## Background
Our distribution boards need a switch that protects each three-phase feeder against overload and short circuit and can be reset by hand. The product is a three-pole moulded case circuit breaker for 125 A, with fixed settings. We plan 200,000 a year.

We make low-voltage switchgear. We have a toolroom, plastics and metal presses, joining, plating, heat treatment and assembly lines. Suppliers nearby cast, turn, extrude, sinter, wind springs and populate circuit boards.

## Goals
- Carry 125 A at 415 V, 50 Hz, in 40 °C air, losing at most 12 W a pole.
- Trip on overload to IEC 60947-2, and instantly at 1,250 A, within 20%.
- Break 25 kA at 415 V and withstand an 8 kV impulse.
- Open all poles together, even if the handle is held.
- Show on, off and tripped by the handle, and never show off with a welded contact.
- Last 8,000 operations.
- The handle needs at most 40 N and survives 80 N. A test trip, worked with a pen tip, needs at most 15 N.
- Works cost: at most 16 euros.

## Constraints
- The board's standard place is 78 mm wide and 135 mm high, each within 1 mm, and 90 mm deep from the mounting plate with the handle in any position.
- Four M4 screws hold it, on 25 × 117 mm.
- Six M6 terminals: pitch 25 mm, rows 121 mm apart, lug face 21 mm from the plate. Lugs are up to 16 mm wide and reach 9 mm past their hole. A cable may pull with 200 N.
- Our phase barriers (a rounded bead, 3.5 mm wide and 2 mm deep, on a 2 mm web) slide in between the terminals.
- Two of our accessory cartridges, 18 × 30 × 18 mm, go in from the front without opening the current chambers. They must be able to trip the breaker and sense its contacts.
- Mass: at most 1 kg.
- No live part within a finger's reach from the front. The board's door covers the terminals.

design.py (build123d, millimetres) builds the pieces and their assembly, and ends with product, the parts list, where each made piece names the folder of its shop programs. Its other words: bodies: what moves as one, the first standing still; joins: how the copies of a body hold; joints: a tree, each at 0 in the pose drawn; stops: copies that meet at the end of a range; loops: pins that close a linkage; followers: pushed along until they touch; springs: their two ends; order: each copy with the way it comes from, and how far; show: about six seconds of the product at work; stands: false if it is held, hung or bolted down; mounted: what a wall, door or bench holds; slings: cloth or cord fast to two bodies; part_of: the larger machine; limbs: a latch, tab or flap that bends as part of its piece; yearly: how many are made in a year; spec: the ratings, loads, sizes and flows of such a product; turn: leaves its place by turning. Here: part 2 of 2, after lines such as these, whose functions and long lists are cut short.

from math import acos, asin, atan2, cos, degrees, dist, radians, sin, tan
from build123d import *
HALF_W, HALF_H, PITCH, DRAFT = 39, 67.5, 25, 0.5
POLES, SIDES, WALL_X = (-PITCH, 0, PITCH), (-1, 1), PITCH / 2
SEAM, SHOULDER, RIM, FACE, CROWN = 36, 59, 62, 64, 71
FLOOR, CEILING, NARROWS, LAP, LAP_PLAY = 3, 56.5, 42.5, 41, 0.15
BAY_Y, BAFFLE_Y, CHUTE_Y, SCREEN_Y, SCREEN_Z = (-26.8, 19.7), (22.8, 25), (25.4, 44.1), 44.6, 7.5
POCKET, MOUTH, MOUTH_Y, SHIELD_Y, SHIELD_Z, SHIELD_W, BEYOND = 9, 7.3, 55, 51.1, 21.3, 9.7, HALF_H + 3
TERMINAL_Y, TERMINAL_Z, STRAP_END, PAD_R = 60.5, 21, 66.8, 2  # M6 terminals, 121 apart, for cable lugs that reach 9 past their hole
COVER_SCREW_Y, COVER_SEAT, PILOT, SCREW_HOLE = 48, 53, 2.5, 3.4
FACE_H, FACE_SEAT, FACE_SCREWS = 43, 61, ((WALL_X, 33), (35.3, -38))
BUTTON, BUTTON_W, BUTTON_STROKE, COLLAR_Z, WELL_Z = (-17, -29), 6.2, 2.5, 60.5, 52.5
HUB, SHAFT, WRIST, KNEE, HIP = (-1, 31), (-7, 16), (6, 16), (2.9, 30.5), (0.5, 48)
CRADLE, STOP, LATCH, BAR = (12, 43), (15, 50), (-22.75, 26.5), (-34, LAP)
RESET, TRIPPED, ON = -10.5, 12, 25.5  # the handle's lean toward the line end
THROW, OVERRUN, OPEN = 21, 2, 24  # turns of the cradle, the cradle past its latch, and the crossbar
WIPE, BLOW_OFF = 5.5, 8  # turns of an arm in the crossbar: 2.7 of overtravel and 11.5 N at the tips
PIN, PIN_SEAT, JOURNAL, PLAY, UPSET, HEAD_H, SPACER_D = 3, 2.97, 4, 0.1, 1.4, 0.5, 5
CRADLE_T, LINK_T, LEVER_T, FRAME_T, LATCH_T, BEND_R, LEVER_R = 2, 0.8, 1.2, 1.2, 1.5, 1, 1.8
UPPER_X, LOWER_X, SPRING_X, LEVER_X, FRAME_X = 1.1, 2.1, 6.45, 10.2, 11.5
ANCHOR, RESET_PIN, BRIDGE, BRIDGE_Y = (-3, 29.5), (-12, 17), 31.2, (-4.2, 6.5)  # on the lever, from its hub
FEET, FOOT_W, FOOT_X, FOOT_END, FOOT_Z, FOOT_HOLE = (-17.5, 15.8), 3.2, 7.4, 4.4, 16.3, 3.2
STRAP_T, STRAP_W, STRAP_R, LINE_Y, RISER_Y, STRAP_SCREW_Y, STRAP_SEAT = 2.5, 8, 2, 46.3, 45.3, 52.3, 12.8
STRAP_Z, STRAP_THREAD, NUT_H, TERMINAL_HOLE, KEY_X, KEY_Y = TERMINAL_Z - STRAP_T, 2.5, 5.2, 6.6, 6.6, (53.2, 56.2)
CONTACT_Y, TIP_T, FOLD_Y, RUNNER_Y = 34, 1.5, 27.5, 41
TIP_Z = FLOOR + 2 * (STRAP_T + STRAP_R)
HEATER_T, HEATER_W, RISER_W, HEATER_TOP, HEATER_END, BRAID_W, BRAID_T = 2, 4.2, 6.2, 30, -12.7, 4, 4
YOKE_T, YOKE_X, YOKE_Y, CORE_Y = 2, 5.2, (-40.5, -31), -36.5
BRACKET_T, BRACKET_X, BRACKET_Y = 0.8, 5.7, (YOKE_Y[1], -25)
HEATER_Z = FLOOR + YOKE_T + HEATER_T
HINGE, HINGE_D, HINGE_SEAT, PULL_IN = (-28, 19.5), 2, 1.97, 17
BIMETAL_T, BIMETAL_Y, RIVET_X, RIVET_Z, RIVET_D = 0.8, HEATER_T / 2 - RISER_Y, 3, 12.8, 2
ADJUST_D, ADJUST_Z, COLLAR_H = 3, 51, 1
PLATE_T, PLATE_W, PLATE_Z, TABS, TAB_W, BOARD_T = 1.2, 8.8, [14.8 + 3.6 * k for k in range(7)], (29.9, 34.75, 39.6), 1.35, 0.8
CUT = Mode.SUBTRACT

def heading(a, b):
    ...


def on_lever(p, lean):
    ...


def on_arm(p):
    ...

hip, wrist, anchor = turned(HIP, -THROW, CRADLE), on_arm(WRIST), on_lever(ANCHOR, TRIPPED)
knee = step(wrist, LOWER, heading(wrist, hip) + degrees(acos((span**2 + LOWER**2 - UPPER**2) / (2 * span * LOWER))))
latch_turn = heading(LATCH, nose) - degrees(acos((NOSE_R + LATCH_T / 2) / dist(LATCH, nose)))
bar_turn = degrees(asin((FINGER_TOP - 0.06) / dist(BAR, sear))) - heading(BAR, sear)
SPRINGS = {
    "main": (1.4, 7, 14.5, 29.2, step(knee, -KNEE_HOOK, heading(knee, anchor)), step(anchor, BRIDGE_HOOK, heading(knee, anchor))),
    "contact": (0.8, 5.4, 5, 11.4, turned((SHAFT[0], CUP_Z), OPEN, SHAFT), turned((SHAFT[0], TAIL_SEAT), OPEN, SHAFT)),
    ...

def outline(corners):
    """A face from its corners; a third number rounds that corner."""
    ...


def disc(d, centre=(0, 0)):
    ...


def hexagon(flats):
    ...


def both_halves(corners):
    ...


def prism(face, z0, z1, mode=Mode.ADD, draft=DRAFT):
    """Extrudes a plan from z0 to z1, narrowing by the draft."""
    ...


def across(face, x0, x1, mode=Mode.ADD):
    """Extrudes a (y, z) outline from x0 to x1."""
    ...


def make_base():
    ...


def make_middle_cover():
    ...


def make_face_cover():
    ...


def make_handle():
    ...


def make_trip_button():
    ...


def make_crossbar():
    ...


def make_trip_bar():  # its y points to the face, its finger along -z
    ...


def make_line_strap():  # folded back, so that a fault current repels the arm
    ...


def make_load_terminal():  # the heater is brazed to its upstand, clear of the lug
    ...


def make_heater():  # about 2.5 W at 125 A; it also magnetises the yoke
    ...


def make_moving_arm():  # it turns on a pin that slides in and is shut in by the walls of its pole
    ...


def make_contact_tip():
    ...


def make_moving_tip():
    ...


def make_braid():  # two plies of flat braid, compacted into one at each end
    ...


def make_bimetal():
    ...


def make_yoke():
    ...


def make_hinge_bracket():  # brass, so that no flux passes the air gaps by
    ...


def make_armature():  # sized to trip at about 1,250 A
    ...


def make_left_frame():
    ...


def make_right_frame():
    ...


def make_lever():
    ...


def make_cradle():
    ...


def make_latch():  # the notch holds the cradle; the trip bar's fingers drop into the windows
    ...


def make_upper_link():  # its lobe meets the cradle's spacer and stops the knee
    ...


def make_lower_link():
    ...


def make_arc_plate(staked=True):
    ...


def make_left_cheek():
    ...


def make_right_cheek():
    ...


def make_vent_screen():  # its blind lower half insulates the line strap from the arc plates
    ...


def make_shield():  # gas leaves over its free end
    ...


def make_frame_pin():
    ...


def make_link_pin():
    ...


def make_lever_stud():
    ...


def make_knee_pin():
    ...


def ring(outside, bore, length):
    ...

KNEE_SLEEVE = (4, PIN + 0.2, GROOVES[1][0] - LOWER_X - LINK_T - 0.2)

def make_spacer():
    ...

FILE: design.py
def make_knee_sleeve():  # between a lower link and a spring's hook
    return ring(*KNEE_SLEEVE)


def spring(name):
    wire, outside, _, _, start, end = SPRINGS[name]
    return ring(outside, outside - 2 * wire, round(dist(start, end), 2))


def make_main_spring():
    return spring("main")


def make_contact_spring():
    return spring("contact")


def make_latch_spring():
    return spring("latch")


def make_armature_spring():
    return spring("armature")


def make_button_spring():
    return spring("button")


def make_screw(d, length, head, height, point=0):
    """A cross-recessed pan head screw; tapping screws have a point."""
    tip = [(0.3, -length), (d / 2, point - length)] if point else [(0.4 * d, -length), (d / 2, 0.1 * d - length)]
    with BuildPart() as screw:
        revolve(Plane.XZ * outline([(0, -length), *tip, (d / 2, 0), (head / 2, 0), (head / 2, 0.8 * height, 0.5 * height), (head / 4, height), (0, height)]), Axis.Z)
        with PolarLocations(0, 2, angular_range=180):
            across(outline(both_halves([(0.08 * head, 0.35 * height), (0.29 * head, height)])), -0.07 * head, 0.07 * head, CUT)
    return screw.part


def make_set_screw(d, length):
    with BuildPart() as screw:
        prism(disc(d), 0, -length, draft=0)
        chamfer(screw.edges().sort_by(Axis.Z)[0], 0.35)
        prism(hexagon(d / 2), 0, -2, CUT, 0)
    return screw.part


def make_nut(d, flats, height):
    with BuildPart() as nut:
        prism(hexagon(flats), 0, height, draft=0)
        prism(disc(d), 0, height, CUT, 0)
    return nut.part


def make_dowel(d, length):
    with BuildPart() as dowel:
        prism(disc(d), 0, length, draft=0)
        chamfer(dowel.edges().filter_by(GeomType.CIRCLE), d / 10)
    return dowel.part


def make_rivet(grip):
    head = [(0, 1.2), (1.4, 1.2, 1.5), (1.75, 0), (RIVET_D / 2, 0)]
    with BuildPart() as rivet:
        revolve(Plane.XZ * outline(head + [(r, -grip - z, *rest) for r, z, *rest in head[::-1]]), Axis.Z)
    return rivet.part


def at(x=0, y=0, z=0, turn=0):
    """A place in the upright breaker, turned about x."""
    return Pos(Z=HALF_H) * Rot(X=90) * Pos(x, y, z) * Rot(X=turn)


def point(x, y, z):
    return [x, -z, y + HALF_H]


def spring_at(name, x):
    start, end = SPRINGS[name][4:]
    return at(x, *start, heading(start, end) - 90) * Rot(Z=90)


if __name__ == "__main__":
    TERMINALS, CROSSWISE = [(x, end) for end in (1, -1) for x in POLES], Rot(Y=90)
    arc_plate, short_screw, back_screw = make_arc_plate(), make_screw(2.9, 9.5, 5.5, 2.4, 2.3), make_screw(STRAP_THREAD, 8, 5, 2.1)
    assembly = Compound(children=[
        at() * make_base(),  # Base-1
        at() * make_middle_cover(),  # Middle cover-1
        at() * make_face_cover(),  # Face cover-1
        at(0, *HUB, -TRIPPED) * make_handle(),  # Handle-1
        at(*BUTTON, COLLAR_Z) * make_trip_button(),  # Trip button-1
        spring_at("button", BUTTON[0]) * make_button_spring(),  # Button spring-1
        *[at(s * WALL_X, end * COVER_SCREW_Y, COVER_SEAT) * make_screw(2.9, 25, 5.5, 2.4, 2.3) for s in SIDES for end in SIDES],  # Cover screw
        *[at(s * x, y, FACE_SEAT) * short_screw for s in SIDES for x, y in FACE_SCREWS],  # Face screw
        *[at(x) * make_line_strap() for x in POLES],  # Line strap
        *[at(x) * Rot(Z=180) * make_load_terminal() for x in POLES],  # Load terminal
        *[at(x) * make_heater() for x in POLES],  # Heater
        *[at(x, end * STRAP_SCREW_Y, STRAP_SEAT, 180) * back_screw for x, end in TERMINALS],  # Strap screw
        *[at(x, end * TERMINAL_Y, STRAP_Z - NUT_H) * make_nut(6, 10, NUT_H) for x, end in TERMINALS],  # Terminal nut
        *[at(x, end * TERMINAL_Y, TERMINAL_Z) * ring(12, 6.4, 1.6) for x, end in TERMINALS],  # Terminal washer
        *[at(x, end * TERMINAL_Y, TERMINAL_Z + 1.6) * ring(11.8, 6.1, 1.6) for x, end in TERMINALS],  # Lock washer
        *[at(x, end * TERMINAL_Y, TERMINAL_Z + 3.2) * make_screw(6, 16, 12, 4.6) for x, end in TERMINALS],  # Terminal screw
        *[at(x, CONTACT_Y, TIP_Z) * make_contact_tip() for x in POLES],  # Contact tip
        *[at(x, *on_arm((CONTACT_Y, TIP_Z + TIP_T)), OPEN - WIPE) * make_moving_tip() for x in POLES],  # Moving tip
        *[at(x, *wrist, OPEN - WIPE) * make_moving_arm() for x in POLES],  # Moving arm
        *[at(x) * make_braid() for x in POLES],  # Braid
        at(0, *SHAFT, OPEN) * make_crossbar(),  # Crossbar-1
        *[spring_at("contact", x) * make_contact_spring() for x in POLES],  # Contact spring
        *[at(s * (PITCH + 0.5) - 9, *wrist) * CROSSWISE * make_dowel(PIN, 18) for s in SIDES],  # Arm pin
        at(-13, *wrist) * CROSSWISE * make_dowel(PIN, 26),  # Wrist pin-1
        *[at(x, BIMETAL_Y) * make_bimetal() for x in POLES],  # Bimetal
        *[at(x + s * RIVET_X, BIMETAL_Y - HEATER_T, RIVET_Z, 90) * make_rivet(HEATER_T + BIMETAL_T) for x in POLES for s in SIDES],  # Bimetal rivet
        *[at(x, BAR[0] - 13.3, ADJUST_Z, 90) * make_set_screw(ADJUST_D, 12) for x in POLES],  # Calibration screw
        *[at(x) * make_yoke() for x in POLES],  # Yoke
        *[at(x, CORE_Y, HEATER_Z) * make_rivet(HEATER_T + YOKE_T) for x in POLES],  # Yoke rivet
        *[at(x) * make_hinge_bracket() for x in POLES],  # Hinge bracket
        *[at(x, HINGE[0], HEATER_Z) * make_rivet(HEATER_T + BRACKET_T) for x in POLES],  # Bracket rivet
        *[at(x) * make_armature() for x in POLES],  # Armature
        *[at(x - 10, *HINGE) * CROSSWISE * make_dowel(HINGE_D, 20) for x in POLES],  # Armature pin
        *[spring_at("armature", x) * make_armature_spring() for x in POLES],  # Armature spring
        at(0, *BAR, 90 - bar_turn) * make_trip_bar(),  # Trip bar-1
        at() * make_left_frame(),  # Left frame-1
        at() * make_right_frame(),  # Right frame-1
        *[at(s * FOOT_X, FEET[0], FOOT_Z + FRAME_T) * short_screw for s in SIDES],  # Frame screw
        *[at(s * FOOT_X, FEET[1], STRAP_SEAT, 180) * back_screw for s in SIDES],  # Foot screw
        *[at(0, *p) * make_frame_pin() for p in (CRADLE, STOP)],  # Frame pin
        *[at(0, *HUB) * Rot(Z=a) * make_lever_stud() for a in (180, 0)],  # Lever stud
        *[at(s * (FRAME_X - PLAY), *CRADLE) * Rot(Y=-90 * s) * make_spacer() for s in SIDES],  # Spacer
        at(0, *HUB, -TRIPPED) * make_lever(),  # Lever-1
        at(-12, *on_lever(RESET_PIN, TRIPPED)) * CROSSWISE * make_dowel(PIN, 24),  # Lever pin-1
        at(0, *CRADLE, -THROW) * make_cradle(),  # Cradle-1
        at(0, *LATCH, latch_turn) * make_latch(),  # Latch-1
        spring_at("latch", 0) * make_latch_spring(),  # Latch spring-1
        *[at(s * (UPPER_X + LINK_T / 2), *hip, heading(hip, knee) - heading(HIP, KNEE)) * make_upper_link() for s in SIDES],  # Upper link
        *[at(s * (LOWER_X + LINK_T / 2), *wrist, heading(wrist, knee)) * make_lower_link() for s in SIDES],  # Lower link
        at(0, *hip) * make_link_pin(),  # Link pin-1
        at(0, *knee) * make_knee_pin(),  # Knee pin-1
        *[at(s * (LOWER_X + LINK_T + PLAY), *knee) * Rot(Y=90 * s) * make_knee_sleeve() for s in SIDES],  # Knee sleeve
        *[spring_at("main", s * SPRING_X) * make_main_spring() for s in SIDES],  # Main spring
        *[at(x, 0, z) * Rot(Y=180 * k) * arc_plate for x in POLES for k, z in enumerate(PLATE_Z)],  # Arc plate
        *[at(x - PLATE_W - BOARD_T / 2) * make_left_cheek() for x in POLES],  # Left cheek
        *[at(x + PLATE_W + BOARD_T / 2) * make_right_cheek() for x in POLES],  # Right cheek
        *[at(x, SCREEN_Y) * make_vent_screen() for x in POLES],  # Vent screen
        *[at(x, SHIELD_Y) * make_shield() for x in POLES],  # Shield
    ])


def made(material, finish, *names, **more):
    return {name: {"folder": name.lower().replace(" ", "_"), "material": material, "finish": finish, **more} for name in names}


def copies(name, last, first=1):
    return [f"{name}-{n}" for n in range(first, last + 1)]


def put(names, way, travel=70):
    return {"put": [names] if isinstance(names, str) else names, "from": way, "travel": travel}


def hinge(name, on, pivot, **more):
    return {"name": name, "type": "hinge", "on": on, "moves": name, "at": point(more.pop("x", 0), *pivot), "axis": RIGHT, **more}


def sprung(copy, name, x, first, second):
    start, end = SPRINGS[name][4:]
    return {"copy": copy, "from": [first, point(x, *start)], "to": [second, point(x, *end)]}


RIGHT, LEFT, FRONT, BACK, DOWN = [1, 0, 0], [-1, 0, 0], [0, -1, 0], [0, 1, 0], [0, 0, -1]
NUMBERED, CUPS = list(enumerate(POLES, 1)), [0, -cos(radians(OPEN)), -sin(radians(OPEN))]
product = {
    "name": "Three-pole 125 A moulded case circuit breaker",
    "yearly": 200000,
    "pieces": {
        **made("BMC", "#2c2c2e plastic", "Base", "Crossbar"),
        **made("BMC", "#5d7078 plastic", "Middle cover"),
        **made("PC V0", "#3a393f plastic", "Face cover"),
        **made("PA6-GF30 V0", "#0a84e8 plastic", "Handle"),
        **made("PA6 V0", "#f5cf3a plastic", "Trip button"),
        **made("PBT-GF30 V0", "#e4dfd0 plastic", "Trip bar"),
        **made("copper ETP", "silver", "Line strap", "Load terminal",
               threads=[{"male": False, "d": STRAP_THREAD, "pitch": 0.45, "from": [0, STRAP_SCREW_Y, STRAP_Z], "to": [0, STRAP_SCREW_Y, TERMINAL_Z]}]),
        **made("copper ETP", "copper", "Moving arm"),
        **made("silver contact AgSnO2", "silver", "Contact tip"),
        **made("tungsten-copper contact", "silver", "Moving tip"),
        **made("bimetal strip steel", "steel", "Bimetal"),
        **made("steel DC01", "zinc steel", "Yoke", "Armature", "Left frame", "Right frame"),
        **made("steel DC01", "nickel", "Arc plate", set=True),
        **made("steel C45", "zinc steel", "Lever"),
        **made("case-hardening steel 16MnCr5", "blackened steel", "Cradle", "Latch", "Upper link", "Lower link", "Knee pin"),
        **made("case-hardening steel 16MnCr5", "blackened steel", "Frame pin", "Lever stud", set=True),
        **made("cold-heading steel C10C", "zinc steel", "Link pin", set=True),
        **made("brass C260", "brass", "Heater", "Hinge bracket", "Spacer", "Knee sleeve"),
        **made("spring steel", "steel", "Main spring", "Contact spring", "Latch spring", "Armature spring", "Button spring"),
        **made("vulcanised fibre", "#a8433a plastic", "Left cheek", "Right cheek", "Vent screen"),
        **made("aramid paper", "#d9dbee plastic", "Shield"),
        "Cover screw": {"bought": "TAPPING 2.9x25", "finish": "blackened steel"},
        "Face screw": {"bought": "TAPPING 2.9x9.5", "finish": "blackened steel"},
        "Frame screw": {"bought": "TAPPING 2.9x9.5", "finish": "blackened steel"},
        "Strap screw": {"bought": "ISO7045 M2.5x8"},
        "Foot screw": {"bought": "ISO7045 M2.5x8"},
        "Terminal screw": {"bought": "ISO7045 M6x16", "finish": "zinc steel"},
        "Terminal nut": {"bought": "ISO4032 M6"},
        "Terminal washer": {"bought": "ISO7089 M6", "finish": "zinc steel"},
        "Lock washer": {"bought": "spring lock washer DIN 127 B6", "finish": "zinc steel", "material": "spring steel", "grams": 0.8},
        "Calibration screw": {"bought": "ISO4026 M3x12"},  # locked with lacquer through its port once it is set
        "Bimetal rivet": {"bought": "RIVET 2x2.8"},
        "Yoke rivet": {"bought": "RIVET 2x4"},
        "Bracket rivet": {"bought": "RIVET 2x2.8"},
        "Arm pin": {"bought": "ISO2338 3x18"},
        "Wrist pin": {"bought": "hardened dowel pin ISO 8734 3 m6 x 26", "finish": "steel", "material": "bearing steel 100Cr6", "grams": 1.4},
        "Lever pin": {"bought": "ISO2338 3x24"},
        "Armature pin": {"bought": "ISO2338 2x20"},
        "Braid": {"bought": "flat copper braid 2 x 12 mm2 with compacted ends, 125 A", "finish": "copper", "material": "copper", "grams": 8},
    },
    "bodies": {
        "case": ["Base-1"],
        "handle": ["Handle-1", "Lever-1", "Lever pin-1"],  # the handle has 0.1 of play on the lever
        "cradle": ["Cradle-1"],
        "upper links": [*copies("Upper link", 2), "Link pin-1", "Knee pin-1", *copies("Knee sleeve", 2)],  # pin and sleeves are captive but free to turn
        "lower links": copies("Lower link", 2),
        "crossbar": ["Crossbar-1", "Wrist pin-1", *copies("Arm pin", 2)],
        **{f"arm {n}": [f"Moving arm-{n}", f"Moving tip-{n}"] for n, _ in NUMBERED},
        "latch": ["Latch-1"],
        "trip bar": ["Trip bar-1"],
        "button": ["Trip button-1"],
        **{f"armature {n}": [f"Armature-{n}"] for n, _ in NUMBERED},
    },
    "joins": [
        ["Lever pin-1", "Lever-1", "press"],
        *[[c, f"{side} frame-1", "stake"] for n, side in ((1, "Left"), (2, "Right")) for c in (*copies("Frame pin", 2), f"Lever stud-{n}")],
        *[["Link pin-1", c, "stake"] for c in copies("Upper link", 2)],
        *[join for n, _ in NUMBERED for join in (
            [f"Contact tip-{n}", f"Line strap-{n}", "solder"],  # these three are silver brazed between electrodes
            [f"Moving tip-{n}", f"Moving arm-{n}", "solder"],
            [f"Load terminal-{n}", f"Heater-{n}", "solder"],
            [f"Braid-{n}", f"Heater-{n}", "weld"],  # resistance weld
            [f"Braid-{n}", f"Moving arm-{n}", "weld"],
            [f"Armature pin-{n}", f"Hinge bracket-{n}", "press"],
            *[[c, f"{side} cheek-{n}", "stake"] for c in copies("Arc plate", 7 * n, 7 * n - 6) for side in ("Left", "Right")])],
    ],
    "joints": [
        # Only the handle is moved by hand: its pin resets the cradle, and the main springs throw cradle and crossbar
        # The cradle overruns only at reset; an armature or a bimetal frees it as the button does
        hinge("handle", "case", HUB, range=[TRIPPED - ON, TRIPPED - RESET], after={"cradle": THROW + OVERRUN, "crossbar": 0}),
        hinge("cradle", "case", CRADLE, range=[0, THROW + OVERRUN], after={"crossbar": 0, "button": BUTTON_STROKE}),
        hinge("crossbar", "case", SHAFT, range=[-OPEN, 0], after={"cradle": THROW, "handle": TRIPPED - ON}),
        *[hinge(f"arm {n}", "crossbar", wrist, x=x, range=[0, WIPE + BLOW_OFF]) for n, x in NUMBERED],
        hinge("upper links", "cradle", hip),
        hinge("lower links", "crossbar", wrist),
        hinge("latch", "case", LATCH, range=[-5 - latch_turn, 14.5 - latch_turn]),
        hinge("trip bar", "case", BAR, range=[bar_turn - 18, bar_turn]),
        *[hinge(f"armature {n}", "case", HINGE, x=x, range=[0, PULL_IN]) for n, x in NUMBERED],
        {"name": "button", "type": "slide", "on": "case", "moves": "button", "at": point(*BUTTON, FACE), "axis": BACK, "range": [0, BUTTON_STROKE]},
    ],
    "loops": [{"between": ["upper links", "lower links"], "at": point(0, *knee), "axis": RIGHT}],
    "followers": [
        *[{"joint": f"arm {n}", "between": [f"Moving tip-{n}", f"Contact tip-{n}"], "toward": -1} for n, _ in NUMBERED],
        {"joint": "latch", "between": ["Latch-1", "Cradle-1"], "toward": -1},
        {"joint": "trip bar", "between": ["Trip bar-1", "Latch-1", "Trip button-1", *copies("Armature", 3), *copies("Calibration screw", 3)], "toward": 1},
    ],
    # Heat curls the whole strip, with no stress at its root
    "limbs": [{"name": f"bimetal {n}", "of": f"Bimetal-{n}", "box": [[-7, -2, 17], [7, 3, CEILING]], "at": point(x, BIMETAL_Y + BIMETAL_T / 2, 17), "axis": LEFT,
               "range": [0, 4.6], "with": [f"Calibration screw-{n}"]} for n, x in NUMBERED],
    "stops": [
        {"joint": "handle", "at": TRIPPED - ON, "between": ["Handle-1", "Middle cover-1"]},
        {"joint": "handle", "at": TRIPPED - RESET, "between": ["Handle-1", "Middle cover-1"]},
        {"joint": "cradle", "at": 0, "between": ["Cradle-1", "Frame pin-2"]},
        {"joint": "crossbar", "at": 0, "between": ["Wrist pin-1", "Left frame-1"]},
        {"joint": "crossbar", "at": -OPEN, "between": ["Upper link-1", "Spacer-1"]},
        {"joint": "trip bar", "at": bar_turn, "between": ["Trip bar-1", "Middle cover-1"]},
        {"joint": "button", "at": 0, "between": ["Trip button-1", "Face cover-1"]},
        {"joint": "button", "at": BUTTON_STROKE, "between": ["Trip button-1", "Middle cover-1"]},
        *[{"joint": f"armature {n}", "at": a, "between": [f"Armature-{n}", c]} for n, _ in NUMBERED for a, c in ((0, "Base-1"), (PULL_IN, f"Yoke-{n}"))],
    ],
    "slings": [[f"Braid-{n}", "case", f"arm {n}"] for n, _ in NUMBERED],  # copper that flexes with the arm and never comes taut
    "springs": [
        *[sprung(f"Main spring-{n}", "main", s * SPRING_X, "upper links", "handle") for n, s in enumerate(SIDES, 1)],
        *[sprung(f"Contact spring-{n}", "contact", x, "crossbar", f"arm {n}") for n, x in NUMBERED],
        *[sprung(f"Armature spring-{n}", "armature", x, "case", f"armature {n}") for n, x in NUMBERED],
        sprung("Latch spring-1", "latch", 0, "trip bar", "latch"),
        sprung("Button spring-1", "button", BUTTON[0], "case", "button"),
    ],
    "order": [
        *[group for n, _ in NUMBERED for group in (
            {"group": f"fixed contact {n}", "steps": [{"put": [f"Line strap-{n}"]}, put(f"Contact tip-{n}", FRONT)]},
            {"group": f"pole {n}", "steps": [
                {"put": [f"Moving arm-{n}"]}, put(f"Moving tip-{n}", BACK), put(f"Braid-{n}", RIGHT), put(f"Heater-{n}", BACK), put(f"Load terminal-{n}", BACK),
                put(f"Bimetal-{n}", FRONT), put(copies("Bimetal rivet", 2 * n, 2 * n - 1), DOWN), put(f"Yoke-{n}", BACK), put(f"Yoke rivet-{n}", FRONT),
                put(f"Hinge bracket-{n}", BACK), put(f"Bracket rivet-{n}", FRONT),
                put(f"Armature spring-{n}", FRONT), put(f"Armature-{n}", FRONT), put(f"Armature pin-{n}", RIGHT)]},
            {"group": f"chute {n}", "steps": [{"put": [f"Left cheek-{n}"]}, put(copies("Arc plate", 7 * n, 7 * n - 6), RIGHT), put(f"Right cheek-{n}", RIGHT)]})],
        {"group": "toggle", "steps": [
            {"put": ["Upper link-1"]}, put(["Link pin-1", "Knee pin-1"], RIGHT), put("Cradle-1", RIGHT), put("Upper link-2", RIGHT),
            put("Lower link-1", LEFT), put("Lower link-2", RIGHT), put("Knee sleeve-1", LEFT), put("Knee sleeve-2", RIGHT),
            put("Main spring-1", LEFT), put("Main spring-2", RIGHT),
            put("Lever-1", FRONT), put("Lever pin-1", RIGHT), put(copies("Frame pin", 2), RIGHT),  # the springs are hooked in slack and stretched by a fixture
            put(["Spacer-1", "Lever stud-1"], LEFT), put(["Spacer-2", "Lever stud-2"], RIGHT), put("Latch-1", DOWN),
            put("Left frame-1", LEFT), put("Right frame-1", RIGHT)]},
        {"group": "works", "steps": [
            {"put": ["Crossbar-1"]}, put(copies("Contact spring", 3), CUPS),
            put("@pole 2", CUPS), put("@toggle", FRONT), put("Wrist pin-1", RIGHT),
            put("@pole 1", CUPS), put("Arm pin-1", LEFT), put("@pole 3", CUPS), put("Arm pin-2", RIGHT)]},
        {"put": ["Base-1"]}, put(copies("Terminal nut", 6), FRONT), *[put(f"@fixed contact {n}", FRONT) for n, _ in NUMBERED],
        put("@works", FRONT), put(copies("Frame screw", 2), FRONT), put(copies("Foot screw", 2) + copies("Strap screw", 6), BACK),
        {"put": ["Trip bar-1"], "turn": {"at": point(0, *BAR), "axis": LEFT, "angle": 16}, "path": [[0, -2.1, 0], [0, 0, -3.5], [0, -70, 0]]},
        put("Latch spring-1", FRONT), put(copies("Calibration screw", 3), DOWN),
        *[put(f"@chute {n}", FRONT) for n, _ in NUMBERED], put(copies("Vent screen", 3), FRONT), put(copies("Shield", 3), FRONT),
        put("Handle-1", [0, -cos(radians(TRIPPED)), sin(radians(TRIPPED))]), put("Middle cover-1", FRONT), put(copies("Cover screw", 4), FRONT),
        put("Button spring-1", FRONT), put("Trip button-1", FRONT), put("Face cover-1", FRONT), put(copies("Face screw", 4), FRONT),
        *[{"put": copies(name, last, last - 2), "path": [[0, -20, 0], [0, 0, out]]} for last, out in ((3, 20), (6, -20))
          for name in ("Terminal washer", "Lock washer", "Terminal screw")],
    ],
    "show": [
        {"move": {"handle": TRIPPED - RESET, "cradle": THROW + OVERRUN, "crossbar": 0}, "seconds": 1.3},
        {"move": {"handle": TRIPPED - ON, "cradle": THROW, "crossbar": 0}, "seconds": 1.3},
        {"move": {"crossbar": -OPEN, "cradle": THROW}, "seconds": 0.5},
        {"move": {"button": BUTTON_STROKE, "crossbar": -OPEN, "cradle": THROW}, "seconds": 1.2},
        {"move": {"crossbar": 0, "cradle": 0, "handle": 0}, "seconds": 0.6},
        {"move": {"button": 0}, "seconds": 0.8},
    ],
    "stands": False,
    "mounted": ["Base-1"],
    "part_of": "distribution board",
    "spec": {  # size is the room that the breaker is allowed; mass, loss and heater temperature are estimates
        "size": [78, 90, 135], "grams": 800, "volts": 415, "amps": 125, "hz": 50, "ka": 25, "bil_kv": 8, "watts_lost": 27, "celsius": [-35, 70],
        "mates": [["Base-1", "holes 25x117"], ["Terminal screw-1", "stud M6"], ["Terminal screw-4", "stud M6"]],
        "loads": [{"joint": "handle", "newtons": 80}],
        "hot": {c: 120 for c in copies("Heater", 3)},
    },
}
